Hi, we want to add a small FPV quadcopter to the range: the kind a pilot flies through goggles around a garden, a car park or a sports hall. Our customers already own a controller (2.4 GHz), analogue goggles (5.8 GHz) and batteries. We sell it without the battery and have it built under contract, about 10,000 a year. I'd like the factory cost under $65, boxed. It will be crashed every day, so a broken propeller has to be a cheap spare that goes on without taking the craft apart.

It's the 100 mm class, measured diagonally from motor to motor. With the propellers turning it should stay inside a 135 mm square, and it should weigh no more than 55 g without the battery. It carries a pack of up to 25 g, two or three cells (7.4 or 11.1 V), 13.5 A continuous, with an XT30 plug. On three cells I want 150 W sustained and 1.05 N of thrust from each rotor at full throttle, in bursts. Someone will press or knock a motor with about 20 N, and the frame mustn't stay bent.

The flight electronics must sit on the common 26 x 26 mm hole pattern, so that people can fit another board later. Pilots like different camera angles, so let them set anything from 15 to 40 degrees up, and it has to stay there. Setup is by micro USB without opening the craft. It only flies in dry weather above freezing. How you build it is up to you.

## Design

**What the numbers ask for**

On a 100 mm diagonal, neighbouring motors stand 70.7 mm apart and each lies 35.4 mm from both centre lines. At the full 55 g and with a 25 g battery the craft weighs 80 g, or 0.78 N. Four rotors at 1.05 N lift 4.2 N, over five times that.

Thrust hardly loads the frame. The sizing case is 20 N on one motor while the craft is held at its middle. The 135 mm square and the motors' torque limit the propellers, and 55 g limits everything.

**Small rotors, 47.5 mm across**

A 65 mm propeller would sweep 2 x (35.4 + 32.5) = 136 mm, over the limit, and would pass an antenna of 2.1 mm radius on the centre line by 0.8 mm. I take four blades reaching 23.8 mm from the axis. The craft then sweeps 118 mm, the tips of neighbours stay 23 mm apart, and canopy and antenna are about 9 mm clear.

From the side, guard rings protect fingers and blades, which open rotors would leave exposed. Each rotor has a ring, 54 mm across, 10 mm high and 0.8 mm thick, that stands 2.4 mm clear of the blades. Four struts carry it from below, so the propeller still lifts straight out. Their foot lies under the plate, held by the motor's own screws, and the motor keeps its metal seat, which leads its heat away.

The guards are injection moulded in PP, in one shape for all four arms. The plain rings weigh about 4.8 g together; struts and feet make that 6.9 g. They need a large mould, but fingers matter more than a mould. A thin ring gives when it is pushed, so how much force brings it to the blades, and how it lasts in crashes, is to be tested.

**Motor and propeller**

I choose bought 1103 outrunners of 8,000 rpm per volt with a 1.5 mm shaft and two 1.5 x 4 x 2 mm ball bearings. They drive directly.

- Torque per ampere is 60 / (2π x 8,000) = 1.19 mN m.
- At 3.4 A that gives 4.1 mN m. Four motors take 13.6 A, or 151 W at 11.1 V.
- At 6 A it gives 7.2 mN m. I estimate 50,000 rpm and 1.05 N there, which needs a thrust stand.
- Shaft power is then 7.2 mN m x 5,236 rad/s = 38 W. The ideal power for 1.05 N through this disc is 16 W, so the estimate is reasonable.

The motor's cap also takes propellers held by two screws. That would add eight tiny screws per craft and a screwdriver to every change, so the propeller pushes onto the shaft. Its bore is 1.6 mm, with four ribs whose lands lie on a 1.40 mm circle, +0.065/0. Every hub is therefore 0.035 to 0.1 mm tight, and only the ribs touch the shaft.

Propellers are injection moulded in polycarbonate, in two hands. Diagonal rotors turn the same way.

**One flat plate as the frame**

The frame is a 2 mm plate: a ring of 20 mm radius, two diagonals inside it and four arms 5.6 mm wide. At the arm's root, 28.5 mm from the motor, 20 N gives 20 x 28.5 / 3.73 mm³ = 153 MPa. The narrower place is the 3.5 mm diagonal at the edge of the battery pad. If it carried the whole moment alone, it would see 20 x 41 / 2.33 mm³ = 352 MPa. 7075-T6 yields near 500 MPa, so the plate springs back.

- Glass-filled nylon, at about 150 MPa, would need 3.1 mm. It would then have about half the stiffness at best, and it needs a mould.
- Carbon laminate would save about 5 g. But fine threads hold poorly in 2 mm of it, so the board would need nuts underneath, beside the battery. The sheet also costs more.

The mass drawn so far leaves room for aluminium, so cost decides, unless the parts still missing use that room up. The plate is routed, drilled and tapped from sheet, tumbled and anodised black, with no shaped tooling.

**A soft board, turned 45 degrees**

One board carries the flight controller and four speed controllers, which costs less than five boards and their wiring. I turn its 26 x 26 mm pattern by 45 degrees. The flat sides then face the arms, and each motor's wires run straight in along its own arm. They are soldered to the board, as plugs small enough to fit there would run above their catalogue current. That makes a motor slower to swap.

The gyro needs isolation, so the board sits on four rubber grommets. Screws with a 2 x 4 mm shoulder seat on the plate and enter M1.6 threads. The shoulder, not the assembler's hand, sets the grommets' squeeze at 0.3 mm below the board and 0.2 mm above. A die-cut foam skirt cushions the corners.

**The hood carries the eyes and the radio**

The video transmitter could stand on the soft-mounted board. Its mass and every knock on the antenna would then reach the gyro. I hang it from the canopy on three screws instead. Camera, transmitter and antenna become one hood, held by two M2 screws on posts. A 50 mm harness lets the hood lean on two guard rings while it is plugged in.

A thermoformed shell would be cheaper to tool, but could not carry screw bosses, camera seats and the antenna's clip. The canopy is injection moulded in PP with a 0.8 mm wall, which suits flying above freezing. It needs three slides: one for the lens opening and one for each pivot screw's recess.

The camera is a bought 14 mm unit, focused and locked. A moulded PA6 mount snaps onto its neck. Two side screws clamp the mount between the canopy's walls, and friction holds the angle. The lens meets the canopy at 12 degrees and the mount meets it at 45.

**Power and wires**

The battery wires are soldered through the board, bend down through the rear window and are tied to a 2 mm bar in the plate, so a pull on the XT30 plug stops there. A 100 µF, 25 V capacitor lies in the plug's sleeve. Each motor's three wires run along its arm under a band of cloth tape and pass beneath arches in the canopy's rim. The USB socket is to face down over the left window; so far only its solder slots are modelled.

A 3 mm rubber pad and the strap under it keep the battery off the tie, which hangs 2.95 mm below the plate.

**Assembly and service**

1. Stick on the pad and thread the strap. Slide a guard onto each arm from its end, set in the motor with its wires led out under the ring, and screw both on from below. The M1.6 x 5 screws end flush with the motor base's top; 6 mm ones would touch the winding. They go in with thread locker, as the PP settles under their heads.
2. Fit the foam, then the board, from above.
3. Solder and tie the battery lead, solder the motor wires, tape on the receiver, tape the motor wires to the arms and fit the posts.
4. Build the hood, plug it in and screw it down.
5. Press on the propellers. I estimate 40 to 85 N, which could bend an unsupported arm, so a pin through the 4 mm hole under each motor backs up the shaft.

**Check against the brief**

- 100 mm diagonal: met.
- 135 mm square: met, 118 mm across the propellers and 2 x (35.4 + 27) = 125 mm across the guard rings, which reach past the battery plug.
- 55 g: not shown. The design mass is 50.2 g, with 6.9 g of guards; my tally of the pieces is nearer 53.5 g, so the first craft gets weighed. That leaves 1.5 g for the fuse and for parts the model lacks, such as the USB socket, the speed controllers' transistors and the transmitter's chips, whose masses must be added up. If that is too little, the rings must be made lower.
- 25 g pack, two or three cells, XT30: met electrically. One turn round plate and pad leaves about 70 mm of the 115 mm strap for the pack, so the thickest packs are to be tried.
- 150 W sustained: to be tested. It takes 13.5 A, all that the pack gives, and the board's transistors rely on the propellers' wash and may overheat at full current in still air. The speed controllers turn the current down, not off, above 100 °C, so that the craft can still land.
- 1.05 N per rotor: to be tested with the guard ring on, as its struts stand in the airflow. Four motors then draw 24 A, beyond the pack's continuous rating, so only in bursts.
- 20 N on a motor: met, 352 MPa even if one diagonal carries it all. That sum doesn't cover daily crashes, for which the whole craft needs drop tests.
- 26 x 26 mm pattern: met for the holes, with our shoulder screws. The twelve motor wires and two battery wires must be soldered to the new board. Another board's corners must also clear the canopy posts, which reach in to 20.7 mm from the centre where a corner of their hexagon points inward. Closed corners of our board's 2.4 mm radius would reach 18.4 + 2.4 = 20.8 mm and could touch, so the posts, with the plate's lobes and the canopy's ears, must move outward.
- Camera 15 to 40 degrees: met, 12 to 45. Its hold in crashes is to be tested.
- USB without opening: open until the socket is modelled. Its place should let a plug in from below with the battery off; to be tried with common cables.
- Propeller change: nothing else comes off, but the pilot too must back up the shaft from below, or the arm may bend. A pin for this must be packed with the craft, and a way to draw off the old hub without loading the arm worked out. Grip and fitting force are to be tested.
- 2.4 GHz controller and 5.8 GHz goggles: met for the bands. The receiver's protocol must still be matched to the customers' controllers.
- Dry weather above freezing: met; nothing is sealed.
- $65: not costed, nor is the spare propeller; both need quotes at 10,000 craft a year. The sheet frame, the single control board, push-on propellers and bought motors serve it.

Weak spots I can't accept: there is no fuse, and a new propeller hub is stressed above what polycarbonate should bear for good until it relaxes.

- The red battery wire needs a fuse at the XT30 plug, to be sized for the 24 A bursts. The sleeve is full, so room for it must be found too.
- The hub's fit must be worked out again to grip without that stress, perhaps with a closer bore tolerance.

I have yet to model these two, the posts' new place, the USB socket and the tools for changing propellers. All must be in before I release the craft.

design.py (build123d, millimetres) builds the pieces and their assembly, and ends with product, the parts list, where each made piece names the folder of its shop programs. Its other words: bodies: what moves as one, the first standing still; joins: how the copies of a body hold; joints: a tree, each at 0 in the pose drawn; holds_by: the pair that keeps a setting, or hand, or load; stops: copies that meet at the end of a range; cables: drawn only; order: each copy with the way it comes from, and how far; show: about six seconds of the product at work; in_place: wound, tied or threaded where it sits; yearly: how many are made in a year; spec: the ratings, loads, sizes and flows of such a product; drives: what moves each axis; tools: tool points with their payload; balances: it walks, flies, swims or balances; tolerances: datums, sizes and fits that matter, by piece. Part 1 of 2:

FILE: design.py
"""100 mm FPV quadcopter. The nose points to -y, the craft's left side to +x."""
import functools
import math

from build123d import *


# ---- Battery pad and strap, on which the craft stands
GRIP_PAD, GRIP_T = (15, 13), 3  # it keeps the battery off the screw heads, the lead and its tie
STRAP_W, STRAP_T, STRAP_X = 10, 1.2, 7.6

# ---- Frame plate
WHEELBASE = 100
PLATE_Z, PLATE_T = GRIP_T + STRAP_T, 2
DECK = PLATE_Z + PLATE_T
ARM_W = 5.6
ARMS = {"front left": -45, "rear left": 45, "rear right": 135, "front right": -135}
RING_R, NOSE_LOBE_Y, NOSE_LOBE_R, POST_LOBE_R = 20, 20.3, 3.4, 2.7
WINDOW_R, CROSS_W, TIE_BAR_W = 16, 3.5, 2
PAD_W, SCALLOP_AT, SCALLOP_R = 17.5, 9.4, 7.3
BLEND_R, BUMPER_R = 2, 0.4
M2_CLEAR, M16_CLEAR, CLIP_RELIEF = 2.2, 1.8, 4
NOSE_HOLE_Y, NOSE_HOLE_D = 20.9, 2
POST_X, POST_H, POST_AF = 23, 5, 4

# ---- Rotor guard; radii from the motor's axis, heights from the plate's underside
GUARD_D, GUARD_WALL, GUARD_Z, GUARD_H, GUARD_DRAFT = 54, 0.8, 9.2, 10, 0.08
GUARD_FOOT_D, GUARD_FOOT_T, GUARD_RIM_D, GUARD_RIM_H = 14.8, 1, 12.4, 3  # the rim stiffens the foot round the screw heads
# (radius, height) of a strut, which stays under the plate until it is past the pad, so that the guard slides on from the arm's end
GUARD_STRUT_W, GUARD_STRUT = 1.2, [(6.6, -GUARD_RIM_H), (14, -GUARD_RIM_H), (26.6, GUARD_Z + 0.3), (26.6, GUARD_Z + 3), (12.2, 0), (6.6, 0)]

# ---- Motor, size 1103; heights from its mounting face
MOTOR_PCD = 8.5  # four M1.6, the pattern of 11 mm stators
BASE_T, BASE_HUB_D, BASE_LOBE_D, LEAD_TAB = 2, 6.4, 3, (10, 3.4, 0.3, 0.8)
TUBE_D, TUBE_H = 5, 7.3
SHAFT_D, SHAFT_Z, SHAFT_TOP = 1.5, 0.2, 14.3
BEARING_D, BEARING_W, BEARING_Z = 4, 2, (1.3, 5.3)  # 681X, 1.5 x 4 x 2
RACE_D, WASHER_T, CLIP_T, GROOVE_D = 2.4, 0.3, 0.3, 1.2
STATOR_D, STATOR_Z, STACK, TEETH, TOOTH_W, YOKE_D, SHOE_T = 11, 3.9, 3, 9, 1.1, 6.1, 0.5
COIL_W, COIL_RISE = 2.2, 0.8
BELL_D, BELL_Z, RING_T, RING_H = 13.4, 3.1, 0.35, 4.3
POLES, MAGNET_T, MAGNET_H, MAGNET_Z, MAGNET_ARC = 12, 0.7, 3.4, 3.6, 24
SPOKES, SPOKE_W, CAP_HUB_D, CAP_TOP, SEAT_D, SEAT_Z = 6, 1, 6, 8.8, 4, 9.3
PROP_SCREW_D, PROP_SCREW_PCD = 1.4, 4.6
WIRE_D, WIRE_PITCH, SLEEVE_FROM, SLEEVE_TO, SHRINK_T = 1.1, 1.25, 6.2, 13, 0.25
TAPE_AT, TAPE_L, TAPE_T = 25, 10, 0.25

# ---- Propeller, 48 mm, four blades; heights from the hub's underside
BLADES, BLADE_GAP_AT = 4, 54  # degrees from a blade's axis to the gap between two roots
HUB_D, HUB_H, SPINNER_D, SPINNER_TOP, HUB_ROUND = 9.6, 6.1, 3.8, 8.1, 0.6
SPINNER_FOOT, SPINNER_STEP = (7.6, 6.8), 0.2  # diameter and height of the ledge that the cone rises from
SPINNER_HOLE = 1.15
HUB_WALL, HUB_BOSS_D, HUB_RIB = 1, 4, 0.9
PROP_BORE, BORE_DEPTH = SHAFT_D + 0.1, 6.1  # it leaves the ribs room to crush round the 1.5 mm shaft
CRUSH_RIBS, CRUSH_BORE = 4, SHAFT_D - 0.1  # ribs in the bore, in line with those of the hub, which alone centre and grip the shaft
CRUSH_RIB_W, CRUSH_RIB_H = 0.15, 0.2  # each is a slim wedge whose point is cut back to a land
CRUSH_BAND = [0, 0.065]  # on the circle of the lands and on the bore, which one core pin forms
CAMBER, BLADE_EDGE = 0.05, 0.7  # blades and their edges are as thick as polycarbonate needs to fill the mould
ROOT_BLEND, EDGE_ROUND = 0.5, 0.25  # half the wall, all round each blade's root and in the hub's hollow; the blend runs over the blade's rounded edges
# radius, leading edge (across, height), trailing edge (across, height), thickness
BLADE = [(3.4, 3.0, 5.0, -2.4, 0.6, 1.5), (6.4, 4.8, 5.1, -2.1, 0.8, 1.5), (9.4, 5.4, 4.6, -1.8, 1.1, 1.4), (12.5, 5.2, 3.9, -1.5, 1.4, 1.3),
         (16, 4.6, 3.3, -1.3, 1.6, 1.25), (20, 3.7, 2.8, -1.4, 1.7, 1.15), (23.6, 2.7, 2.6, -1.7, 1.8, 1.15)]
PROP_ANGLE = {"front left": 45, "rear left": 46, "rear right": 44, "front right": 31}

# ---- Canopy
RIM_Z, WALL, SKIRT_Z = DECK + POST_H, 0.8, DECK + 2
# Control points of the skin's left half, in ribs from the chin to the tail, each from the crest down to below the rim
CANOPY_RIBS = [
    [(0, -25, 8.2), (0.9, -25, 8.2), (1.8, -25, 8.2), (2.5, -24.9, 8.2), (3.1, -24.8, 8.2), (3.8, -24.7, 8.2), (4.4, -24.6, 8.2), (5.1, -24.4, 8.2)],
    [(0, -24.4, 12.2), (1.2, -24.3, 12.2), (2.3, -24, 12), (3.3, -23.6, 11.7), (4.1, -23.1, 11.2), (4.9, -22.7, 10.4), (5.7, -22.3, 9.4), (6.4, -22.2, 8.2)],
    [(0, -21.8, 15.9), (1.8, -21.7, 15.9), (3.3, -21.4, 15.5), (4.6, -20.8, 14.8), (5.6, -20.1, 13.5), (6.3, -19.7, 12.1), (6.9, -19.4, 10.1), (7.6, -19.3, 8.2)],
    [(0, -19.6, 22.2), (2.5, -19.5, 22.1), (4.7, -19.2, 21.6), (6.1, -18.3, 20.1), (7.2, -17.4, 17.5), (8.1, -16.7, 14.6), (8.6, -16.4, 11.6), (9.2, -16.2, 8.2)],
    [(0, -17.7, 30.4), (3.5, -17.7, 30.2), (6.4, -17.5, 29.1), (8, -16, 26.6), (9.1, -14.7, 22.5), (10, -13.9, 18), (10.6, -13.4, 13.1), (11.2, -13.2, 8.2)],
    [(0, -15.4, 38.1), (3.9, -15.5, 37.3), (7, -15.1, 34.1), (9.8, -13.2, 29.3), (11.1, -11.7, 22.6), (12.2, -11, 19.1), (13.3, -10.6, 15.1), (14, -10.6, 8.2)],
    [(0, -10.5, 38.5), (4, -10.4, 38.1), (8.2, -10.2, 35.3), (11.5, -9.5, 30.3), (12.6, -8.2, 21), (15.3, -7.7, 18.9), (16.8, -7.5, 15.1), (17.8, -7.5, 8.2)],
    [(0, -5.8, 38.8), (4.7, -5.8, 38.6), (9.5, -5.8, 36.1), (12.9, -5.4, 30.4), (13.2, -4.7, 21.7), (16.8, -4.4, 19.5), (19.3, -4.1, 15.5), (20.6, -3.7, 8.2)],
    [(0, -2.8, 38.8), (4.9, -2.8, 38.7), (10, -2.8, 36), (13.2, -2.2, 30), (13.4, -1.5, 22.4), (17.1, -0.8, 19.9), (20, -0.2, 15.7), (21.3, 0.6, 8.2)],
    [(0, -0.9, 37.7), (4.8, -0.9, 37.4), (9.7, -0.9, 34.7), (12.8, -0.4, 29.1), (13.3, 0.6, 21.7), (16.6, 1.7, 19), (19.2, 2.8, 14.9), (20.6, 3.9, 8.2)],
    [(0, 2.9, 32.4), (3.7, 2.9, 32.1), (7.4, 2.8, 30), (10, 2.9, 26.1), (11.5, 3.5, 20.6), (13.3, 4.7, 17), (15.2, 5.8, 13.9), (16.5, 7.2, 8.2)],
    [(0, 7.9, 26.1), (2.8, 7.9, 25.9), (5.3, 7.8, 24.3), (7.1, 7.8, 21.8), (8.5, 8.1, 18.9), (9.5, 8.5, 15.9), (10.4, 9.2, 12.4), (11.2, 10, 8.2)],
    [(0, 13, 22.5), (2, 13, 22.3), (3.7, 13, 21.1), (4.8, 12.9, 19.2), (5.7, 12.9, 16.9), (6.4, 12.9, 14.4), (6.9, 13, 11.5), (7.5, 13.3, 8.2)],
    [(0, 18.6, 20.3), (1.4, 18.6, 20.1), (2.6, 18.4, 19.2), (3.5, 18.2, 17.8), (4.4, 18, 16), (5, 17.9, 13.9), (5.4, 17.7, 11.4), (5.9, 17.7, 8.2)],
    [(0, 23.3, 19.3), (1.2, 23.3, 19.1), (2.4, 23.3, 18.4), (3.4, 23.1, 17.2), (4.2, 23, 15.6), (4.9, 22.9, 13.8), (5.3, 22.9, 11.3), (5.6, 22.8, 8.2)],
    [(0, 28, 18.7), (1.2, 28, 18.5), (2.4, 28, 17.8), (3.4, 28, 16.8), (4.2, 28, 15.3), (4.9, 27.8, 13.7), (5.3, 27.4, 11.2), (5.6, 27, 8.2)],
    [(0, 33, 8.2), (0.8, 33, 8.2), (1.6, 33, 8.2), (2.4, 33, 8.2), (3.2, 33, 8.2), (4, 32.8, 8.2), (4.8, 32.5, 8.2), (5.6, 32, 8.2)]]
SPOUT_CUT = [(14.5, 10.2), (21.4, 14.2), (23.2, 21.2), (36, 21.2), (36, 10.2)]  # (y, z) of what is cut from the tail
ARCH_SPAN, FRONT_ARCH, REAR_ARCH = 13, 0.85, 1.3  # over each motor's wires
EAR_R, EAR_T, EAR_ROOT = 3.5, 1, (15, 7.6)
EAR_CLEAR, PIVOT_CLEAR = 2.3, 1.8
EAR_HOLES = [(x, 0, RIM_Z + EAR_T) for x in (POST_X, -POST_X)]
PIVOT_Y, PIVOT_Z, TILT = -10.5, 26.4, 30
OPENING_W, OPENING_Y, OPENING_SILL, OPENING_BROW, BROW_ANGLE = 13.3, -12.5, 22.5, 36.3, 20
RECESS_D, RECESS_X, PIVOT_SCREW_D = 5, 9.6, 1.6
CHEEK_X = RECESS_X - WALL
SEAT_RIB_H, SEAT_PLAY = 1.2, 0.05  # ribs on the cheeks, against which the trunnions line up with their screws
DIMPLE_D, DIMPLE_Y, DIMPLE_Z = 1.4, -3, 38.3  # the small flat in the crown
VTX_HOLES, VTX_BOSS_D, VTX_PILOT, VTX_PILOT_L = [(14.6, -1), (-14.6, -1), (5.6, 7.2)], 3, 1.1, 10

# ---- Camera and its mount; lengths along the lens axis, from the pivot
LENS_D, LENS_FRONT, LENS_HEAD, LENS_THREAD, GLASS_D = 11.5, 7.7, 3.5, 8, 9.4
LENS_REAR, LOCK_RING_D, LOCK_RING_T = -2, 10.6, 1.5
NECK_D, NECK_FRONT, HOLDER_W, HOLDER_AT, SENSOR_AT, CAMERA_W = 9.6, 2, 12, -2, -7, 14
MOUNT_D, MOUNT_L, TRUNNION_D, MOUNT_PILOT, FORK_L, FORK_T = 12, 3.8, 4, 1.3, 3, 1.2
MOUNT_MOUTH = NECK_D - 1
BIB_W, BIB_DROP, BIB_T, BIB_H, BIB_NECK, BIB_SLIT = 14.4, 8.5, 1, 3.5, 4, 1
TILT_RANGE = [-18, 15]

# ---- Boards; the control board lies as a diamond, its own x along the rear left arm
BOARD_HOLES = 26  # 26 x 26 mm M2 pattern
BOARD_W, BOARD_T, BOARD_Z, BOARD_EAR_R, GROMMET_HOLE = 29.6, 0.8, DECK + 2.7, 2.4, 3
JAW_GAP, JAW_L = 2.2, 1.6  # each corner is open, so that its grommet clips in and its tips stay 0.9 from a post's corners
BOARD_TOP, BOARD_TURN = BOARD_Z + BOARD_T, ARMS["rear left"]
BOARD_R = BOARD_HOLES / math.sqrt(2)
GROMMET_D, GROMMET_SQUEEZE = 3.8, (0.3, 0.2)  # squeezed below and above the board
SHOULDER_D, SHOULDER_L, BOARD_THREAD, BOARD_THREAD_PITCH = 2, 4, 1.6, 0.35  # the board screw's shoulder seats on the plate and sets that squeeze
GROMMET_TOP = DECK + SHOULDER_L
MOTOR_PADS = 10  # along each arm: here the motor's wires are soldered to the board
VIDEO_POLES, CAMERA_POLES, SH_DEEP, SH_H, SH_PLUG_OUT = 5, 3, 4.25, 2.9, 2  # JST SH, 1 mm pitch
VIDEO_MOUTH, VIDEO_ACROSS = 9.6, -7  # along and across the front left arm: the plug goes in beside the motor's wires, clear of the front screw
BATTERY_X, BATTERY_Y, BATTERY_HOLE = 2.2, 8.4, 1.8  # plus on the left and minus on the right, over the rear window
USB_X, USB_LEGS = 12.1, [(1.07, 2.8, 1.2), (1.07, -2.8, 1.2), (-1.07, 0, 1.6)]  # upright micro USB socket over the left window: x, y and length of its slots
CAMERA_SOCKET_Y, PLUG_GRIP = 5, 0.04
RECEIVER_PADS = [(-9.6, y) for y in (-1.4, 0, 1.4)]
PROCESSOR_W, PROCESSOR_T = 7, 0.6  # QFN 48
OVERLAY = (4.4, 9.7, 1.1)  # TSSOP 28
RECEIVER, RECEIVER_TAPE = (10, 10, 1.7), (4.4, 9, 0.5)
VTX_Z, VTX_T, VTX_CLEAR = DECK + 9, 0.8, 1.7
VTX_OUTLINE = [(16.6, -3.6), (16.6, 1.2), (10.6, 4.6), (6.6, 8.6), (3.6, 14.2)]  # left half
VTX_TOP = VTX_Z + VTX_T
HARNESS, HARNESS_Y, HARNESS_HOLE, HARNESS_BEND_R = range(-2, 3), -2.3, 0.45, 1.8
ANTENNA_Y, ANTENNA_Z = 12.2, 17.4
ANTENNA_SLEEVE = [(24.2, 1.3), (26.6, 1.3), (27.6, 2.1), (35.6, 2.1), (37, 1.3), (40, 1.3)]  # (y, radius)
COAX_D, WHIP_D, WHIP_END = 1.8, 1.1, 50  # RG178
SADDLE_Y, SADDLE_Z, SADDLE_T, SADDLE_THROAT = 20, ANTENNA_Z - 2, 1, 1.4  # the rib in the spout, whose keyhole the antenna's cable snaps into

# ---- Foam skirt
FOAM_R, FOAM_T = 19.7, 4
FOAM_WINDOW_R, FOAM_WEB = 15.2, 2.5

# ---- Battery lead; lengths from the sleeve's mouth, heights from the floor
LEAD_AT, LEAD_ANGLE, LEAD_WIRE_D = (2.4, 28.9), -0.7, 1.9
TIE_Y, TIE_W, TIE_T, TIE_HEAD = 12.6, 2.5, 1, (3.6, 4.7, 5)  # cable tie
LEAD_BEND_R, TIED_X, TIED_Z = 3 * LEAD_WIRE_D, 1.7, PLATE_Z - LEAD_WIRE_D / 2 - 0.05  # the wires' bend under the board, and their place in the tie
XT30_W, XT30_H, XT30_L, XT30_AT, XT30_PITCH = 10.2, 5.2, 10.6, 21.2, 5  # XT30
CAP_D, CAP_L, CAP_AT, CAP_Z = 5, 11, 4.6, 5.05  # the capacitor under the sleeve
XT30_Z, LEAD_WIRE_Z = XT30_H / 2 + SHRINK_T, 1.6
# length, width, bottom, top, corner radius
LEAD_SLEEVE = [(0, 5, 0.2, 4.4, 2), (2, 5, 0.1, 4.8, 2.1), (3.4, 5.4, 0, 5.8, 2.3), (4.3, 6.1, 0, 7.7, 2.5), (4.8, 6.3, 0, 7.9, 2.7), (15.6, 6.3, 0, 7.9, 2.7), (16.3, 6.2, 0, 7, 2.6), (17.2, 6.3, 0, 6.2, 2.4),
               (18.2, 7.9, 0, 6.2, 2.4), (19.4, 8, 0, 5.6, 2), (20.3, 8.8, 0, 5.4, 1.7), (20.9, 11.3, 0, 6, 1.3), (21.8, 11.3, 0, 6, 1.3), (22.6, 10.7, 0, 5.7, 1.1), (30.7, 10.7, 0, 5.7, 1.1)]


def along(angle, r, across=0, z=0):
    """The point at radius r on the arm that lies at this angle."""
    return Vector(r, across, z).rotate(Axis.Z, angle)


def corners(sketch, test):
    return [v for v in sketch.vertices() if test(abs(v.X), abs(v.Y))]


def turned(profile):
    """The solid that (radius, z) points sweep about z."""
    with BuildPart() as round_part:
        with BuildSketch(Plane.XZ):
            Polygon(*profile, align=None)
        revolve(axis=Axis.Z)
    return round_part.part


def tube(outer, inner, z, height):
    return turned([(inner / 2, z), (outer / 2, z), (outer / 2, z + height), (inner / 2, z + height)])


# ---------------------------------------------------------------- frame
MOTOR_XY = WHEELBASE / 2 / math.sqrt(2)
MOTOR_HOLES = [(along(a, WHEELBASE / 2) + along(b, MOTOR_PCD / 2)) for a in ARMS.values() for b in range(0, 360, 90)]
BOARD_SCREWS = [along(a, BOARD_R) for a in range(0, 360, 90)]


def make_frame_plate():
    with BuildPart() as plate:
        with BuildSketch() as outline:
            with Locations(*[along(a, WHEELBASE / 2) for a in ARMS.values()]):
                Rectangle(PAD_W, PAD_W)
            for angle in ARMS.values():
                with Locations(*[along(angle, WHEELBASE / 2) + along(angle + turn, SCALLOP_AT * math.sqrt(2)) for turn in (-90, 0, 90)]):
                    Circle(SCALLOP_R, mode=Mode.SUBTRACT)
                Rectangle(WHEELBASE / 2, ARM_W, rotation=angle, align=(Align.MIN, Align.CENTER))
            Circle(RING_R)
            SlotCenterToCenter(2 * POST_X, 2 * POST_LOBE_R)
            with Locations((0, NOSE_LOBE_Y), (0, -NOSE_LOBE_Y)):
                Circle(NOSE_LOBE_R)
            bumpers = lambda x, y: max(x, y) > MOTOR_XY + PAD_W / 2 - 0.01
            ring = lambda x, y: abs(math.hypot(x, y) - RING_R) < 0.01
            pads = lambda x, y: abs(min(x, y) - MOTOR_XY + PAD_W / 2) < 0.01
            fillet(corners(outline, lambda x, y: ring(x, y) or pads(x, y)), BLEND_R)
            fillet(corners(outline, bumpers), BUMPER_R)
        extrude(amount=PLATE_T)
        with BuildSketch() as windows:  # for the strap, the USB plug, the boot button and the battery lead
            Circle(WINDOW_R)
            for angle in (45, -45):
                Rectangle(2 * RING_R, CROSS_W, rotation=angle, mode=Mode.SUBTRACT)
            Rectangle(TIE_BAR_W, RING_R, align=(Align.CENTER, Align.MIN), mode=Mode.SUBTRACT)  # the bar that the battery lead is tied to
            fillet(windows.vertices(), BLEND_R)
        extrude(amount=PLATE_T, mode=Mode.SUBTRACT)
        with BuildSketch():
            with Locations((POST_X, 0), (-POST_X, 0)):
                Circle(M2_CLEAR / 2)
            with Locations(*BOARD_SCREWS):  # tapped M1.6
                Circle(BOARD_THREAD / 2)
            with Locations((0, NOSE_HOLE_Y), (0, -NOSE_HOLE_Y)):
                Circle(NOSE_HOLE_D / 2)
            with Locations(*MOTOR_HOLES):
                Circle(M16_CLEAR / 2)
            with PolarLocations(WHEELBASE / 2, 4, 45):
                Circle(CLIP_RELIEF / 2)
        extrude(amount=PLATE_T, mode=Mode.SUBTRACT)
    return plate.part


def make_foam_skirt():
    with BuildPart() as skirt:
        with BuildSketch() as ring:
            Circle(FOAM_R)
            Circle(FOAM_WINDOW_R, mode=Mode.SUBTRACT)
            with PolarLocations(BOARD_R, 4):  # cushions, which the board's corners press down by a third
                Circle(GROMMET_D / 2 + FOAM_WEB)
            Circle(FOAM_R, mode=Mode.INTERSECT)
            with PolarLocations(BOARD_R + 2, 4):
                SlotCenterToCenter(4, GROMMET_D, mode=Mode.SUBTRACT)
            fillet(corners(ring, lambda x, y: abs(math.hypot(x, y) - FOAM_WINDOW_R) < 0.01), 1)
        extrude(amount=FOAM_T)
    return skirt.part


def make_battery_pad():
    with BuildPart() as pad:
        with BuildSketch():
            RectangleRounded(*GRIP_PAD, 2)
        extrude(amount=GRIP_T)
    return pad.part


def make_battery_strap():
    with BuildPart() as strap:  # one turn round the plate and the pad; the rest of its length, which goes round the battery, is left out
        with BuildSketch(Plane.XZ):
            RectangleRounded(2 * (STRAP_X + STRAP_T), PLATE_T + GRIP_T + 2 * STRAP_T, 0.2 + STRAP_T)
            RectangleRounded(2 * STRAP_X, PLATE_T + GRIP_T, 0.2, mode=Mode.SUBTRACT)
        extrude(amount=STRAP_W / 2, both=True)
    return strap.part


def make_lead_tie():
    """Drawn tight round both battery wires and the plate's bar, with its head in the window; z = 0 is the plate's underside."""
    bar, side, low = TIE_BAR_W / 2, TIED_X + LEAD_WIRE_D / 2, -LEAD_WIRE_D - 0.05
    with BuildPart() as tie:
        for grow, mode in ((TIE_T, Mode.ADD), (0, Mode.SUBTRACT)):
            with BuildSketch(Plane.XZ) as loop:
                Polygon((-side, low), (side, low), (side, 0), (bar, PLATE_T), (-bar, PLATE_T), (-side, 0), align=None)
                fillet([v for v in loop.vertices() if v.Y < PLATE_T / 2], 0.9)
                if grow:
                    offset(amount=grow)
            extrude(amount=TIE_W / 2, both=True, mode=mode)
        with BuildSketch(Plane.XY.offset(low - TIE_T)):
            with Locations((-side - TIE_HEAD[0] / 2, 0)):
                RectangleRounded(*TIE_HEAD[:2], 1)
        extrude(amount=TIE_HEAD[2])
    return tie.part


def make_arm_tape():
    with BuildPart() as tape:
        for grow, mode in ((TAPE_T, Mode.ADD), (0, Mode.SUBTRACT)):
            with BuildSketch(Plane.YZ):
                wires = WIRE_PITCH + WIRE_D / 2
                Polygon((-ARM_W / 2, -PLATE_T), (ARM_W / 2, -PLATE_T), (ARM_W / 2, 0.1), (wires + 0.1, WIRE_D + 0.25), (-wires - 0.1, WIRE_D + 0.25), (-ARM_W / 2, 0.1), align=None)
                if grow:
                    offset(amount=grow)
            extrude(amount=TAPE_L, mode=mode)
    return tape.part


def make_rotor_guard():
    """The motor's screws hold its foot under the plate; z = 0 is the plate's underside."""
    with BuildPart() as strut:
        with BuildSketch(Plane.XZ):
            Polygon(*GUARD_STRUT, align=None)
        extrude(amount=GUARD_STRUT_W / 2, both=True)
    with BuildPart() as guard:
        r, foot, rim, hole, top = GUARD_D / 2, GUARD_FOOT_D / 2, GUARD_RIM_D / 2, CLIP_RELIEF / 2, GUARD_Z + GUARD_H
        add(turned([(hole, -GUARD_FOOT_T), (rim, -GUARD_FOOT_T), (rim, -GUARD_RIM_H), (foot, -GUARD_RIM_H), (foot, 0), (hole, 0)]))
        with PolarLocations(0, 4, 45):
            add(strut.part)
        add(turned([(r - GUARD_WALL - GUARD_DRAFT, GUARD_Z), (r, GUARD_Z), (r - GUARD_DRAFT, top), (r - GUARD_WALL, top)]))
        with PolarLocations(MOTOR_PCD / 2, 4, 45):
            Hole(M16_CLEAR / 2)
    return guard.part


# ---------------------------------------------------------------- motor: its leads leave toward -x
def make_motor_base():
    with BuildPart() as base:
        with BuildSketch():
            Circle(BASE_HUB_D / 2)
            for angle in (45, -45):
                SlotCenterToCenter(MOTOR_PCD, BASE_LOBE_D, rotation=angle)
        extrude(amount=BASE_T)
        reach, width, low, high = LEAD_TAB
        with BuildSketch(Plane.XY.offset(low)):
            Rectangle(reach, width, align=(Align.MAX, Align.CENTER))
        extrude(amount=high - low)
        add(tube(TUBE_D, BEARING_D - 1, 0, TUBE_H))
        lower, upper = BEARING_Z[0] + BEARING_W, BEARING_Z[1]
        add(turned([(0, 0), (BEARING_D / 2, 0), (BEARING_D / 2, lower), (BEARING_D / 2 - 0.4, lower), (BEARING_D / 2 - 0.4, upper), (BEARING_D / 2, upper), (BEARING_D / 2, TUBE_H), (0, TUBE_H)]), mode=Mode.SUBTRACT)
        with PolarLocations(MOTOR_PCD / 2, 4, 45):
            Hole(0.8)
    return base.part


def make_motor_stator():
    with BuildPart() as stator:
        with BuildSketch(Plane.XY.offset(STATOR_Z)):
            Circle(STATOR_D / 2)
            Circle(STATOR_D / 2 - SHOE_T, mode=Mode.SUBTRACT)
            with PolarLocations(STATOR_D / 2, TEETH):
                Rectangle(2, 0.8, mode=Mode.SUBTRACT)
            with PolarLocations((STATOR_D - SHOE_T) / 4, TEETH, 180):
                Rectangle((STATOR_D - SHOE_T) / 2, TOOTH_W)
            Circle(YOKE_D / 2)
            Circle(TUBE_D / 2, mode=Mode.SUBTRACT)
        extrude(amount=STACK)
    return stator.part


def make_motor_winding():
    inner, outer = YOKE_D / 2 + 0.1, STATOR_D / 2 - SHOE_T - 0.15
    with BuildPart() as coil:
        with BuildSketch(Plane.YZ.offset(inner)):
            with Locations((0, STATOR_Z + STACK / 2)):
                RectangleRounded(COIL_W, STACK + 2 * COIL_RISE, 0.9)
                Rectangle(TOOTH_W, STACK, mode=Mode.SUBTRACT)
        extrude(amount=outer - inner)
    with BuildPart() as winding:
        with PolarLocations(0, TEETH, 180):
            add(coil.part)
        add(tube(2 * outer - 1, 2 * outer - 2, STATOR_Z - COIL_RISE - 0.2, 0.5))  # links from coil to coil
        with Locations((-outer - 0.1, 0, LEAD_TAB[3] + 0.1)):  # the three soldered ends
            Box(0.7, 2 * WIRE_PITCH + 0.4, STATOR_Z - COIL_RISE - LEAD_TAB[3], align=(Align.CENTER, Align.CENTER, Align.MIN))
    return winding.part


def make_motor_sleeve():
    with BuildPart() as sleeve:
        low, high = LEAD_TAB[2], LEAD_TAB[3] + WIRE_D + 0.1
        with BuildSketch(Plane.YZ.offset(-SLEEVE_TO)):
            with Locations((0, (low + high) / 2)):
                RectangleRounded(3 * WIRE_PITCH + 2 * SHRINK_T, high - low + 2 * SHRINK_T, 0.15 + SHRINK_T)
                RectangleRounded(3 * WIRE_PITCH, high - low, 0.15, mode=Mode.SUBTRACT)
        extrude(amount=SLEEVE_TO - SLEEVE_FROM)
    return sleeve.part


def make_bearing_outer_ring():
    return tube(BEARING_D, RACE_D + 0.1, 0, BEARING_W)  # with its balls and shields


def make_bearing_inner_ring():
    return tube(RACE_D, SHAFT_D, 0, BEARING_W)


def make_motor_washer():
    return tube(RACE_D, SHAFT_D, 0, WASHER_T)


def make_motor_clip():
    with BuildPart() as clip:
        with BuildSketch():
            Circle(1.5)
            Circle(GROOVE_D / 2, mode=Mode.SUBTRACT)
            Polygon((0, 0), (2, -1.8), (2, 1.8), align=None, mode=Mode.SUBTRACT)
        extrude(amount=CLIP_T)
    return clip.part


CLIP_Z = BEARING_Z[0] - WASHER_T - CLIP_T


def make_motor_shaft():
    r = SHAFT_D / 2
    with BuildPart() as shaft:
        add(turned([(0, SHAFT_Z), (r, SHAFT_Z), (r, CLIP_Z), (GROOVE_D / 2, CLIP_Z), (GROOVE_D / 2, CLIP_Z + CLIP_T), (r, CLIP_Z + CLIP_T), (r, SHAFT_TOP - 0.3), (r - 0.2, SHAFT_TOP), (0, SHAFT_TOP)]))
    return shaft.part


def make_motor_ring():
    return tube(BELL_D, BELL_D - 2 * RING_T, 0, RING_H)


def make_motor_magnet():
    with BuildPart() as magnet:
        with BuildSketch(Plane.XZ):
            with Locations((BELL_D / 2 - RING_T, 0)):
                Rectangle(MAGNET_T, MAGNET_H, align=(Align.MAX, Align.MIN))
        revolve(axis=Axis.Z, revolution_arc=MAGNET_ARC)
    return magnet.part


def make_motor_cap():
    r, seat, rim, hub = BELL_D / 2, BELL_Z + RING_H, BELL_D / 2 - RING_T - MAGNET_T + 0.2, CAP_HUB_D / 2
    with BuildPart() as cap:
        add(turned([(SHAFT_D / 2, TUBE_H), (RACE_D / 2, TUBE_H), (RACE_D / 2, TUBE_H + 0.4), (hub, TUBE_H + 0.7), (rim - 1, TUBE_H + 0.6), (rim, seat), (rim, MAGNET_Z + MAGNET_H), (r - RING_T, MAGNET_Z + MAGNET_H),
                    (r - RING_T, seat), (r, seat), (r, seat + 0.3), (r - 0.2, seat + 0.5), (rim + 0.3, seat + 0.5), (rim - 1.4, CAP_TOP), (SEAT_D / 2, CAP_TOP), (SEAT_D / 2, SEAT_Z), (SHAFT_D / 2, SEAT_Z)]))
        with BuildSketch(Plane.XY.offset(MAGNET_Z)) as windows:
            Circle(rim + 0.1)
            Circle(hub, mode=Mode.SUBTRACT)
            with PolarLocations(r / 2, SPOKES):
                Rectangle(r, SPOKE_W, mode=Mode.SUBTRACT)
            fillet(windows.vertices(), 0.5)
        extrude(amount=SEAT_Z, mode=Mode.SUBTRACT)
        with PolarLocations(PROP_SCREW_PCD / 2, 2):  # for propellers that screw on
            Hole(PROP_SCREW_D / 2)
    return cap.part


# ---------------------------------------------------------------- propellers
def blade_line(station, rise):
    """Leading edge, middle and trailing edge of a blade section: rise 1 on its back, -1 on its face, 0 midway between them."""
    _, lead, lead_z, trail, trail_z, thick = station
    crown = (lead_z + trail_z) / 2 + CAMBER * math.hypot(lead - trail, lead_z - trail_z)
    return [(lead, lead_z + rise * BLADE_EDGE / 2), ((lead + trail) / 2, crown + rise * thick / 2), (trail, trail_z + rise * BLADE_EDGE / 2)]


def blade_section(station):
    back, face = blade_line(station, 1), blade_line(station, -1)
    with BuildSketch() as section:
        with BuildLine():
            ThreePointArc(*back)
            Line(back[2], face[2])
            ThreePointArc(*face[::-1])
            Line(face[0], back[0])
        make_face()
        fillet(section.vertices(), EDGE_ROUND)
    return section.sketch


def hub_hollow():
    """The room in the hub, open below, between the wall, the boss and four ribs."""
    wall, boss = HUB_D / 2 - HUB_WALL, HUB_BOSS_D / 2
    with BuildPart() as room:
        add(turned([(boss - 0.06, 0), (wall + 0.06, 0), (wall - 0.04, HUB_H - 0.6), (boss + 0.06, SPINNER_TOP - 1.3)]))
        with BuildSketch(Plane.YZ):
            Polygon((-HUB_RIB / 2, 0), (HUB_RIB / 2, 0), (HUB_RIB / 2 + 0.08, SPINNER_TOP), (-HUB_RIB / 2 - 0.08, SPINNER_TOP), align=None)
        rib = extrude(amount=HUB_D, both=True, mode=Mode.SUBTRACT)
        add(rib.rotate(Axis.Z, 90), mode=Mode.SUBTRACT)
        fillet([e for e in room.edges() if e.center().Z > 1], ROOT_BLEND)
    return room.part


@functools.cache
def make_propeller_ccw():
    """It turns anticlockwise from above."""
    with BuildPart() as blade:
        for station in BLADE:
            with BuildSketch(Plane.YZ.offset(station[0])):
                add(blade_section(station))
        loft()
    with BuildPart() as prop:
        bore, r, foot, ledge = PROP_BORE / 2, HUB_D / 2, SPINNER_FOOT[0] / 2, SPINNER_FOOT[1]
        add(turned([(bore, 0), (r + 0.03, 0), (r - 0.03, HUB_H), (foot + 0.2, ledge), (foot, ledge), (foot - 0.05, ledge + SPINNER_STEP), (SPINNER_D / 2, SPINNER_TOP),
                    (SPINNER_HOLE / 2, SPINNER_TOP), (SPINNER_HOLE / 2, BORE_DEPTH), (bore, BORE_DEPTH - 0.3)]), rotation=(0, 0, BLADE_GAP_AT))
        fillet([e for e in prop.edges().filter_by(GeomType.CIRCLE) if e.radius > r - 0.1 and e.center().Z > 1], HUB_ROUND)
        with PolarLocations(0, BLADES):
            add(blade.part)
        fillet(prop.edges().filter_by(lambda e: e.geom_type == GeomType.BSPLINE and math.hypot(e.center().X, e.center().Y) < r + 0.1), ROOT_BLEND)
        with BuildSketch():
            with PolarLocations(0, CRUSH_RIBS):
                Polygon((bore - CRUSH_RIB_H, 0), (bore, -CRUSH_RIB_W / 2), (bore, CRUSH_RIB_W / 2), align=None)
            Circle(CRUSH_BORE / 2, mode=Mode.SUBTRACT)
        extrude(amount=BORE_DEPTH)
        add(turned([(0, 0), (bore + 0.3, 0), (bore - 0.2, 0.5), (0, 0.5)]), mode=Mode.SUBTRACT)  # lead-in
        add(hub_hollow(), mode=Mode.SUBTRACT)
    return prop.part


@functools.cache
def make_propeller_cw():
    with BuildPart() as prop:
        add(mirror(make_propeller_ccw(), about=Plane.XZ, mode=Mode.PRIVATE))
    return prop.part


# ---------------------------------------------------------------- canopy
def smoothed(row):
    """Twice as many control points for the same cubic spline."""
    return [row[0], *(p for a, b, c in zip(row, row[1:], row[2:]) for p in ((a + b) / 2, (a + b * 6 + c) / 8)), (row[-2] + row[-1]) / 2, row[-1]]


@functools.cache
def dome(wall=0):
    """The solid under the canopy's skin, or under a surface that lies this far inside it."""
    net = [[Vector(-x, y, z) for x, y, z in rib[:0:-1]] + [Vector(p) for p in rib] for rib in CANOPY_RIBS]
    for _ in range(4):
        net = list(zip(*map(smoothed, net)))
    last_i, last_j = len(net) - 1, len(net[0]) - 1

    def inside(i, j):
        normal = (net[i][min(j + 1, last_j)] - net[i][max(j - 1, 0)]).cross(net[min(i + 1, last_i)][j] - net[max(i - 1, 0)][j]).normalized()
        p = net[i][j] - normal * wall
        return Vector(p.X, p.Y, p.Z + normal.Z * wall * max(0, 1 - (net[i][j].Z - SKIRT_Z) / 2))

    skin = Face.make_surface_from_array_of_points([[inside(i, j) for j in range(last_j + 1)] for i in range(last_i + 1)], tol=0.02, min_deg=3)
    return Solid(Shell([skin, Face(skin.outer_wire())])).fix()


def rim_cuts():
    """What is taken from the canopy's lower edge: all below the rim, the open spout and the arches over the wires."""
    with BuildPart() as cuts:
        with Locations((0, 0, RIM_Z)):
            Box(70, 80, RIM_Z, align=(Align.CENTER, Align.CENTER, Align.MAX))
        with BuildSketch(Plane.YZ):
            Polygon(*SPOUT_CUT[::-1], align=None)
        extrude(amount=8, both=True)
        for angle in ARMS.values():
            half, rise = ARCH_SPAN / 2, REAR_ARCH if angle > 0 else FRONT_ARCH
            with BuildSketch(Plane(along(angle, 11, z=RIM_Z), z_dir=along(angle, 1), x_dir=along(angle + 90, 1))):
                with BuildLine():
                    ThreePointArc((half, 0), (0, rise), (-half, 0))
                    Polyline((-half, 0), (-half, -1), (half, -1), (half, 0))
                make_face()
            extrude(amount=9)
    return cuts.part


def ears():
    with BuildPart() as both:
        with BuildSketch(Plane.XY.offset(RIM_Z)) as plan:
            x, y = EAR_ROOT
            with BuildLine():
                flank = PointArcTangentLine((x, -y), CenterArc((POST_X, 0), EAR_R, -90, 180, mode=Mode.PRIVATE), Side.RIGHT)
                tip = flank @ 1
                ThreePointArc(tip, (POST_X + EAR_R, 0), (tip.X, -tip.Y))
                Polyline((tip.X, -tip.Y), (x, y - 2), (x, -y))
            make_face()
            mirror(about=Plane.YZ)
        extrude(amount=EAR_T)
    return both.part


def lens_opening():
    with BuildPart() as opening:
        for ahead in (0, 30):
            draft = ahead * math.tan(math.radians(1))
            sill, brow = OPENING_SILL - draft, OPENING_BROW + ahead * math.tan(math.radians(BROW_ANGLE))
            with BuildSketch(Plane.XZ.offset(ahead - OPENING_Y)):
                with Locations((0, (sill + brow) / 2)):
                    SlotOverall(brow - sill, OPENING_W + 2 * draft, rotation=90)
        loft()
    return opening.part


def pivot_recess(side):
    with BuildPart() as recess:
        r, hole = RECESS_D / 2, PIVOT_CLEAR / 2
        with Locations(Plane((0, PIVOT_Y, PIVOT_Z), z_dir=(side, 0, 0))):
            add(turned([(0, CHEEK_X - 0.1), (hole, CHEEK_X - 0.1), (hole, RECESS_X), (r, RECESS_X), (r + 0.6, 40), (0, 40)]))
    return recess.part


def inner_features():
    """Cheeks and seats for the camera mount and bosses for the transmitter, run up into the roof so that the core draws."""
    with BuildPart() as features:
        r, lean = RECESS_D / 2 + WALL, math.tan(math.radians(0.6))
        with BuildSketch(Plane.YZ.offset(CHEEK_X - 1)):
            with BuildLine():
                ThreePointArc((PIVOT_Y - r, PIVOT_Z), (PIVOT_Y, PIVOT_Z - r), (PIVOT_Y + r, PIVOT_Z))
                Polyline((PIVOT_Y + r, PIVOT_Z), (PIVOT_Y + r + 0.3, PIVOT_Z + 14), (PIVOT_Y - r - 0.3, PIVOT_Z + 14), (PIVOT_Y - r, PIVOT_Z))
            make_face()
        extrude(amount=7)
        split(bisect_by=Plane((CHEEK_X, 0, PIVOT_Z + TRUNNION_D / 2), z_dir=(1, 0, lean)))
        seat = TRUNNION_D / 2 + SEAT_PLAY
        for ahead, above in ((0, seat), (seat + WALL / 2, -1)):  # pushed forward along the lens, each trunnion stops under one rib and behind the other
            with BuildSketch(Plane.XY.offset(PIVOT_Z + above)):
                with Locations((CHEEK_X - SEAT_RIB_H, PIVOT_Y - ahead)):
                    Rectangle(3, WALL, align=(Align.MIN, Align.CENTER))
            extrude(amount=12, taper=-0.6)
        mirror(about=Plane.YZ)
        with BuildSketch(Plane.XY.offset(VTX_TOP)):
            for x, y in VTX_HOLES:
                with Locations((x, y)):
                    Circle(VTX_BOSS_D / 2)
                    Rectangle(6, WALL, rotation=0 if x > 0 else 180, align=(Align.MIN, Align.CENTER))
        extrude(amount=12, taper=-0.6)
    return features.part


def vtx_pilots():
    with BuildPart() as pilots:
        with Locations(*[(x, y, VTX_TOP) for x, y in VTX_HOLES]):
            add(turned([(0, -0.5), (VTX_PILOT / 2 + 0.2, -0.5), (VTX_PILOT / 2 + 0.2, 0), (VTX_PILOT / 2, 0.3), (VTX_PILOT / 2, VTX_PILOT_L), (0, VTX_PILOT_L)]))
    return pilots.part


def antenna_saddle():
    """A rib across the spout takes knocks on the antenna off its plug, and keeps it from swinging into the propellers."""
    with BuildPart() as saddle:
        with BuildSketch(Plane.XY.offset(SADDLE_Z)):
            with Locations((0, SADDLE_Y)):
                Rectangle(12, SADDLE_T)
        extrude(amount=6, taper=-0.6)
        with BuildSketch(Plane.XZ.offset(-SADDLE_Y)):
            r, throat = COAX_D / 2, SADDLE_THROAT / 2
            with BuildLine():
                barb = ANTENNA_Z - math.sqrt(r ** 2 - throat ** 2)
                ThreePointArc((throat, barb), (0, ANTENNA_Z + r), (-throat, barb))
                Polyline((-throat, barb), (-throat, barb - 0.3), (-r - 0.3, SADDLE_Z), (r + 0.3, SADDLE_Z), (throat, barb - 0.3), (throat, barb))
            make_face()
        extrude(amount=SADDLE_T, both=True, mode=Mode.SUBTRACT)
    return saddle.part


def crown_dimple():
    return Pos(0, DIMPLE_Y, DIMPLE_Z) * turned([(0, 0), (DIMPLE_D / 2, 0), (DIMPLE_D / 2 + 0.5, 2), (0, 2)])


@functools.cache
def canopy_room():
    with BuildPart() as room:
        add(dome(WALL))
        add([inner_features() - vtx_pilots(), antenna_saddle()], mode=Mode.SUBTRACT)
    return room.part


@functools.cache
def make_canopy():
    with BuildPart() as canopy:
        add(dome())
        add(rim_cuts(), mode=Mode.SUBTRACT)
        add(ears())
        add(canopy_room(), mode=Mode.SUBTRACT)
        add([lens_opening(), pivot_recess(1), pivot_recess(-1), crown_dimple()], mode=Mode.SUBTRACT)
        with Locations(*EAR_HOLES):
            Hole(EAR_CLEAR / 2, EAR_T)
    return canopy.part


# ---------------------------------------------------------------- camera: z is the lens axis, x the pivot axis
def mount_pilot(side):
    with BuildPart() as pilot:
        r, inner = MOUNT_PILOT / 2, NECK_D / 2 - 0.5
        with Locations(Plane((0, 0, 0), z_dir=(side, 0, 0))):
            add(turned([(0, inner), (r, inner), (r, CHEEK_X - 0.3), (r + 0.2, CHEEK_X), (0, CHEEK_X)]))
    return pilot.part


def make_camera_mount():
    half = MOUNT_L / 2
    with BuildPart() as mount:
        add(tube(MOUNT_D, NECK_D, -half, MOUNT_L))  # it clips on the camera's neck from below, between its shoulder and the lens's lock ring, so the lens stays in and focused
        with BuildSketch():
            horn = math.sqrt(NECK_D ** 2 - MOUNT_MOUTH ** 2) / 2 + 0.3
            Polygon((MOUNT_MOUTH / 2, 0), (MOUNT_MOUTH / 2, horn), (MOUNT_MOUTH / 2 + 2, horn + 4), (-MOUNT_MOUTH / 2 - 2, horn + 4), (-MOUNT_MOUTH / 2, horn), (-MOUNT_MOUTH / 2, 0), align=None)
        extrude(amount=half, both=True, mode=Mode.SUBTRACT)
        root, r = NECK_D / 2 + 0.4, TRUNNION_D / 2
        trunnion = add(turned([(0, root), (r, root), (r, CHEEK_X - 0.3), (r - 0.3, CHEEK_X), (0, CHEEK_X)]).rotate(Axis.Y, 90))
        with BuildSketch():  # a fork that keeps the camera upright
            with Locations((HOLDER_W / 2 + 0.05, 0)):
                Rectangle(FORK_T, TRUNNION_D - 1, align=(Align.MIN, Align.CENTER))
        fork = extrude(amount=-half - FORK_L, taper=1)
        mirror([trunnion, fork], about=Plane.YZ)
        with BuildSketch() as bib:  # it meets the canopy at full tilt; the slit leaves the clip's arms free to spring
            with Locations((0, -BIB_DROP)):
                Rectangle(BIB_W, BIB_H, align=(Align.CENTER, Align.MIN))
            fillet(bib.vertices().group_by(Axis.Y)[0], 2)
            Circle(MOUNT_D / 2 + BIB_SLIT, mode=Mode.SUBTRACT)
            Rectangle(BIB_NECK, BIB_DROP, align=(Align.CENTER, Align.MAX))
            Circle(MOUNT_D / 2 - 0.5, mode=Mode.SUBTRACT)
        extrude(amount=BIB_T / 2, both=True)
        add([mount_pilot(1), mount_pilot(-1)], mode=Mode.SUBTRACT)
    return mount.part


def make_camera():
    with BuildPart() as camera:
        with BuildSketch(Plane.XY.offset(SENSOR_AT)):
            RectangleRounded(HOLDER_W, HOLDER_W, 1.5)
        extrude(amount=HOLDER_AT - SENSOR_AT)
        add(turned([(0, HOLDER_AT), (NECK_D / 2, HOLDER_AT), (NECK_D / 2, NECK_FRONT - 0.3), (NECK_D / 2 - 0.3, NECK_FRONT), (0, NECK_FRONT)]))
        Hole(LENS_THREAD / 2)
    return camera.part


def make_camera_board():
    with BuildPart() as board:
        with BuildSketch(Plane.XY.offset(SENSOR_AT)):
            RectangleRounded(CAMERA_W, CAMERA_W, 1.5)
        extrude(amount=-0.8)
        with Locations((0, 0, SENSOR_AT)):  # the 1/3 inch sensor
            Box(5.8, 4.8, 0.7, align=(Align.CENTER, Align.CENTER, Align.MIN))
        with Locations((0, -1, SENSOR_AT - 0.8)):  # the video processor
            Box(7, 7, 0.8, align=(Align.CENTER, Align.CENTER, Align.MAX))
    return board.part


def make_lens():
    r, back = LENS_D / 2, LENS_FRONT - LENS_HEAD
    with BuildPart() as lens:  # M8 x 0.5 board lens
        add(turned([(0, LENS_REAR), (LENS_THREAD / 2, LENS_REAR), (LENS_THREAD / 2, back), (r - 0.6, back), (r, back + 0.6), (r, LENS_FRONT), (GLASS_D / 2 + 0.2, LENS_FRONT), (GLASS_D / 2, LENS_FRONT - 0.3),
                    (GLASS_D / 2, LENS_FRONT - 0.9), (1.7, LENS_FRONT - 0.9), (1.3, LENS_FRONT - 1.6), (0.5, LENS_FRONT - 1.8), (0.5, LENS_FRONT - 3), (0, LENS_FRONT - 3)]))
        fillet(lens.edges().group_by(Axis.Z)[-1].sort_by(SortBy.RADIUS)[-1], 0.5)
    return lens.part

def make_lens_lock_ring():
    with BuildPart() as ring:  # it locks the focus
        add(tube(LOCK_RING_D, LENS_THREAD, NECK_FRONT, LOCK_RING_T))
        with PolarLocations(LOCK_RING_D / 2 + 0.3, 12):
            Hole(0.6)
    return ring.part


def make_lens_glass():
    r, seat = GLASS_D / 2, LENS_FRONT - 0.9
    with BuildPart() as glass:
        with BuildSketch(Plane.XZ):
            with BuildLine():
                Polyline((0, LENS_FRONT + 0.5), (0, seat), (r, seat), (r, LENS_FRONT - 0.4))
                TangentArc((0, LENS_FRONT + 0.5), (r, LENS_FRONT - 0.4), tangent=(1, 0))
            make_face()
        revolve(axis=Axis.Z)
    return glass.part


# ---------------------------------------------------------------- boards and plugs
BATTERY_PADS = [Vector(side * BATTERY_X, BATTERY_Y).rotate(Axis.Z, -BOARD_TURN) for side in (1, -1)]


def make_control_board():
    with BuildPart() as board:
        with BuildSketch() as outline:
            RectangleRounded(BOARD_W, BOARD_W, BOARD_EAR_R)
            with GridLocations(BOARD_HOLES, BOARD_HOLES, 2, 2):
                Circle(BOARD_EAR_R)
            fillet(outline.vertices(), 1)
            with PolarLocations(BOARD_R, 4, 45):
                Circle(GROMMET_HOLE / 2, mode=Mode.SUBTRACT)
                Rectangle(BOARD_EAR_R, JAW_GAP, align=(Align.MIN, Align.CENTER), mode=Mode.SUBTRACT)
            with PolarLocations(BOARD_R + JAW_L, 4, 45):
                Rectangle(BOARD_EAR_R, 2 * BOARD_EAR_R, align=(Align.MIN, Align.CENTER), mode=Mode.SUBTRACT)
            with Locations(*BATTERY_PADS):
                Circle(BATTERY_HOLE / 2, mode=Mode.SUBTRACT)
            for x, y, length in USB_LEGS:
                with Locations(Rot(0, 0, -BOARD_TURN) * Pos(USB_X + x, y)):
                    SlotOverall(length, 0.5, rotation=90, mode=Mode.SUBTRACT)
        extrude(amount=BOARD_T)
    return board.part


def make_video_transmitter():
    with BuildPart() as board:
        with BuildSketch() as outline:
            Polygon(*VTX_OUTLINE, *[(-x, y) for x, y in VTX_OUTLINE[::-1]], align=None)
            fillet(outline.vertices(), 1.5)
            with Locations(*VTX_HOLES):
                Circle(VTX_CLEAR / 2, mode=Mode.SUBTRACT)
            with Locations(*[(x, HARNESS_Y) for x in HARNESS]):
                Circle(HARNESS_HOLE / 2, mode=Mode.SUBTRACT)
        extrude(amount=VTX_T)
    return board.part


def block(length, width, height):
    with BuildPart() as box:
        with BuildSketch():
            RectangleRounded(length, width, 0.3)
        extrude(amount=height)
    return box.part


def make_processor():
    return block(PROCESSOR_W, PROCESSOR_W, PROCESSOR_T)


def make_overlay_chip():
    return block(*OVERLAY)


def make_receiver_tape():
    return block(*RECEIVER_TAPE)


def make_receiver():
    length, width, height = RECEIVER
    with BuildPart() as receiver:  # board, radio chip, decoder and crystal; its antenna is a wire
        add(block(length, width, BOARD_T))
        for at, size in (((2.4, -2.4), (4, 4, height - BOARD_T)), ((-2.4, 2.4), (4, 4, height - BOARD_T)), ((2.4, 2.4), (2.5, 2, 0.6))):
            with Locations((*at, BOARD_T)):
                add(block(*size))
    return receiver.part


def keyed(width, height):
    """The section of a plug, with a rib on each side that keys it."""
    with BuildSketch(Plane.YZ) as section:
        Rectangle(width, height)
        with Locations((0, height / 4)):
            Rectangle(width + 0.5, height / 4)
    return section.sketch


def plug(width, height, length):
    with BuildPart() as body:
        extrude(keyed(width, height), amount=length, dir=(-1, 0, 0))
        chamfer(body.faces().sort_by(Axis.X)[0].edges().filter_by(Axis.Y).sort_by(SortBy.LENGTH)[-2:], 0.3)
    return body.part


def sh_plug(poles):
    """JST SHR housing, 5 long and 2.8 high; its origin is its back."""
    with BuildPart() as body:
        add(plug(poles + 0.6, *SH_NOSE))
        Box(SH_PLUG_OUT, poles + 1, SH_H - 0.1, align=(Align.MAX, Align.CENTER, Align.CENTER))
    return body.part


def socket(width, height, depth, plug_size, plug_out):
    """The mouth lies at x = 0 and faces +x; the plug's axis is x."""
    with BuildPart() as shell:
        Box(depth, width, height, align=(Align.MAX, Align.CENTER, Align.CENTER))
        extrude(keyed(plug_size[0] - PLUG_GRIP, plug_size[1]), amount=plug_size[2] - plug_out, dir=(-1, 0, 0), mode=Mode.SUBTRACT)
    return shell.part


def sh_socket(poles):
    return socket(poles + 2, SH_H, SH_DEEP, (poles + 0.6, *SH_NOSE), SH_PLUG_OUT)


SH_NOSE = (2, 5)


def make_video_socket():
    return sh_socket(VIDEO_POLES)


def make_video_plug():
    return sh_plug(VIDEO_POLES)


def make_camera_socket():
    return sh_socket(CAMERA_POLES)


def make_camera_plug():
    return sh_plug(CAMERA_POLES)


def make_antenna_socket():
    with BuildPart() as jack:  # U.FL
        add(block(2.6, 2.6, 0.35))
        Cylinder(1, 1.25, align=(Align.CENTER, Align.CENTER, Align.MIN))
    return jack.part


def make_antenna_cable():
    with BuildPart() as cable:  # with its U.FL plug
        grip = 1 - PLUG_GRIP / 2
        add(turned([(grip, 0.35), (1.4, 0.35), (1.4, 2.4), (0, 2.4), (0, 1.25), (grip, 1.25)]))
        with BuildSketch(Plane.XZ.offset(-1.1)):
            with Locations((0, ANTENNA_Z - VTX_TOP)):
                Circle(COAX_D / 2)
        extrude(amount=-(ANTENNA_SLEEVE[-1][0] - 1 - ANTENNA_Y - 1.1))
    return cable.part


def make_antenna_sleeve():
    start, end = ANTENNA_SLEEVE[0][0], ANTENNA_SLEEVE[-1][0]
    with BuildPart() as sleeve:  # the dipole's brass tube under its heat-shrink
        add(turned([(COAX_D / 2, start), *[(r, y) for y, r in ANTENNA_SLEEVE], (WHIP_D / 2, end), (WHIP_D / 2, end - 1), (COAX_D / 2, end - 1)]))
        fillet([e for e in sleeve.edges().filter_by(GeomType.CIRCLE) if e.radius > 1.2 and start < e.center().Z < end], 0.8)
    return sleeve.part


def make_antenna_whip():
    return turned([(0, ANTENNA_SLEEVE[-1][0] - 1), (WHIP_D / 2, ANTENNA_SLEEVE[-1][0] - 1), (WHIP_D / 2, WHIP_END), (0, WHIP_END)])


# ---------------------------------------------------------------- battery lead: it runs along +y and lies on z = 0
def make_lead_sleeve():
    with BuildPart() as sleeve:
        for wall, mode in ((0, Mode.ADD), (SHRINK_T, Mode.SUBTRACT)):
            for y, width, bottom, top, r in LEAD_SLEEVE:
                with BuildSketch(Plane.XZ.offset(-y)):
                    with Locations((0, (bottom + top) / 2)):
                        RectangleRounded(width - 2 * wall, top - bottom - 2 * wall, r - wall)
            loft(ruled=True, mode=mode)
    return sleeve.part


def make_xt30_housing():
    with BuildPart() as housing:
        with BuildSketch(Plane.XZ.offset(-XT30_AT)):
            with Locations((0, XT30_Z)):
                RectangleRounded(XT30_W, XT30_H, 0.85)
        extrude(amount=-XT30_L)
        with BuildSketch(Plane.XZ.offset(-XT30_AT - XT30_L)) as mouth:  # round on the minus side, which keys it
            with Locations((0, XT30_Z)):
                Rectangle(XT30_W - 1.2, XT30_H - 1.2)
            fillet(mouth.vertices().group_by(Axis.X)[0], 1.7)
        extrude(amount=6, mode=Mode.SUBTRACT)
        with BuildSketch(Plane.XZ.offset(-XT30_AT)):
            with Locations((XT30_PITCH / 2, XT30_Z), (-XT30_PITCH / 2, XT30_Z)):
                Circle(1)
        extrude(amount=-XT30_L, mode=Mode.SUBTRACT)
    return housing.part


def make_xt30_pin():
    return turned([(0, -1.4), (1.2, -1.4), (1.2, 0), (1, 0), (1, XT30_L - 1.4), (0.6, XT30_L - 0.9), (0, XT30_L - 0.9)])


def make_capacitor():
    r = CAP_D / 2
    with BuildPart() as can:
        add(turned([(0, 0), (r - 0.4, 0), (r, 0.4), (r, CAP_L - 2.2), (r - 0.3, CAP_L - 1.7), (r, CAP_L - 1.2), (r, CAP_L - 0.4), (r - 0.4, CAP_L), (0, CAP_L)]))
    return can.part


# ---------------------------------------------------------------- fasteners
def cross_screw(d, length, head_d, head_h, point=0.25):
    with BuildPart() as screw:
        add(turned([(0, -length), (d / 2 - min(point, 0.4), -length), (d / 2, point - length), (d / 2, 0), (head_d / 2, 0), (head_d / 2, head_h), (0, head_h)]))
        fillet(screw.edges().group_by(Axis.Z)[-1], 0.45 * head_h)
        for plane in (Plane.XZ, Plane.YZ):
            with BuildSketch(plane):
                Polygon((-0.32 * head_d, head_h), (-0.2, head_h - 0.5 * d), (0.2, head_h - 0.5 * d), (0.32 * head_d, head_h), align=None)
            extrude(amount=0.13 * d, both=True, mode=Mode.SUBTRACT)
    return screw.part


EAR_SCREW_L, POST_SCREW_L, BOARD_SCREW_L, MOTOR_SCREW_L, PIVOT_SCREW_L, VTX_SCREW_L = 3, 4, SHOULDER_L + PLATE_T, 5, 4, 4


def make_ear_screw():
    return cross_screw(2, EAR_SCREW_L, 3.5, 1.3)


def make_board_screw():
    with BuildPart() as screw:
        add(cross_screw(BOARD_THREAD, BOARD_SCREW_L, 3.5, 0.8))
        add(tube(SHOULDER_D, BOARD_THREAD, -SHOULDER_L, SHOULDER_L))
    return screw.part


def make_motor_screw():
    return cross_screw(1.6, MOTOR_SCREW_L, 3.2, 1.3)


def make_pivot_screw():
    return cross_screw(PIVOT_SCREW_D, PIVOT_SCREW_L, 3, 1.1, 0.8)


def make_transmitter_screw():
    return cross_screw(1.4, VTX_SCREW_L, 2.7, 1.1, 0.8)


def make_post_screw():
    with BuildPart() as screw:
        add(turned([(0, -POST_SCREW_L), (0.75, -POST_SCREW_L), (1, 0.25 - POST_SCREW_L), (1, 0), (1.9, 0), (1.9, 1.8), (1.75, 2), (0, 2)]))
        with BuildSketch(Plane.XY.offset(2)):
            RegularPolygon(0.75, 6, major_radius=False)
        extrude(amount=-1.1, mode=Mode.SUBTRACT)
    return screw.part


def hexagon(across_flats, height):
    with BuildPart() as nut:
        with BuildSketch():
            RegularPolygon(across_flats / 2, 6, major_radius=False, rotation=30)
        extrude(amount=height)
        r = across_flats / 2
        add(turned([(1, 0), (r, 0), (r + 0.4, 0.25), (r + 0.4, height - 0.25), (r, height), (1, height)]), mode=Mode.INTERSECT)
    return nut.part


def make_post():
    return hexagon(POST_AF, POST_H)


def make_grommet():
    r, neck, low, high = GROMMET_D / 2, GROMMET_HOLE / 2, BOARD_Z - DECK, BOARD_TOP - DECK
    foot, top = -GROMMET_SQUEEZE[0], GROMMET_TOP - DECK + GROMMET_SQUEEZE[1]
    bore = SHOULDER_D / 2
    return turned([(bore, foot), (r, foot), (r, low), (neck, low), (neck, high), (r, high), (r, top), (bore + 0.3, top), (bore, top - 0.3)])


# ---------------------------------------------------------------- places
NAMES = list(ARMS)
UPSIDE_DOWN, BACKWARD = Rot(180, 0, 0), Rot(-90, 0, 0)
MOTORS = [Pos(along(a, WHEELBASE / 2, z=DECK)) * Rot(0, 0, a) for a in ARMS.values()]
ROTORS = [Pos(along(a, WHEELBASE / 2, z=DECK)) * Rot(0, 0, PROP_ANGLE[name]) for name, a in ARMS.items()]
CAMERA = Pos(0, PIVOT_Y, PIVOT_Z) * Rot(90 - TILT, 0, 0)
BOARD = Pos(0, 0, BOARD_Z) * Rot(0, 0, BOARD_TURN)
VIDEO_SOCKET = Pos(along(ARMS["front left"], VIDEO_MOUTH, VIDEO_ACROSS, BOARD_TOP + SH_H / 2)) * Rot(0, 0, ARMS["front left"])
CAMERA_SOCKET = Pos(0, CAMERA_SOCKET_Y, VTX_TOP + SH_DEEP) * Rot(0, 0, 90) * Rot(0, -90, 0)
PLUGGED = Pos(SH_PLUG_OUT, 0, 0)
RECEIVER_Z = BOARD_TOP + OVERLAY[2] + RECEIVER_TAPE[2]
ANTENNA = Pos(0, 0, ANTENNA_Z) * BACKWARD
LEAD = Pos(*LEAD_AT) * Rot(0, 0, LEAD_ANGLE)
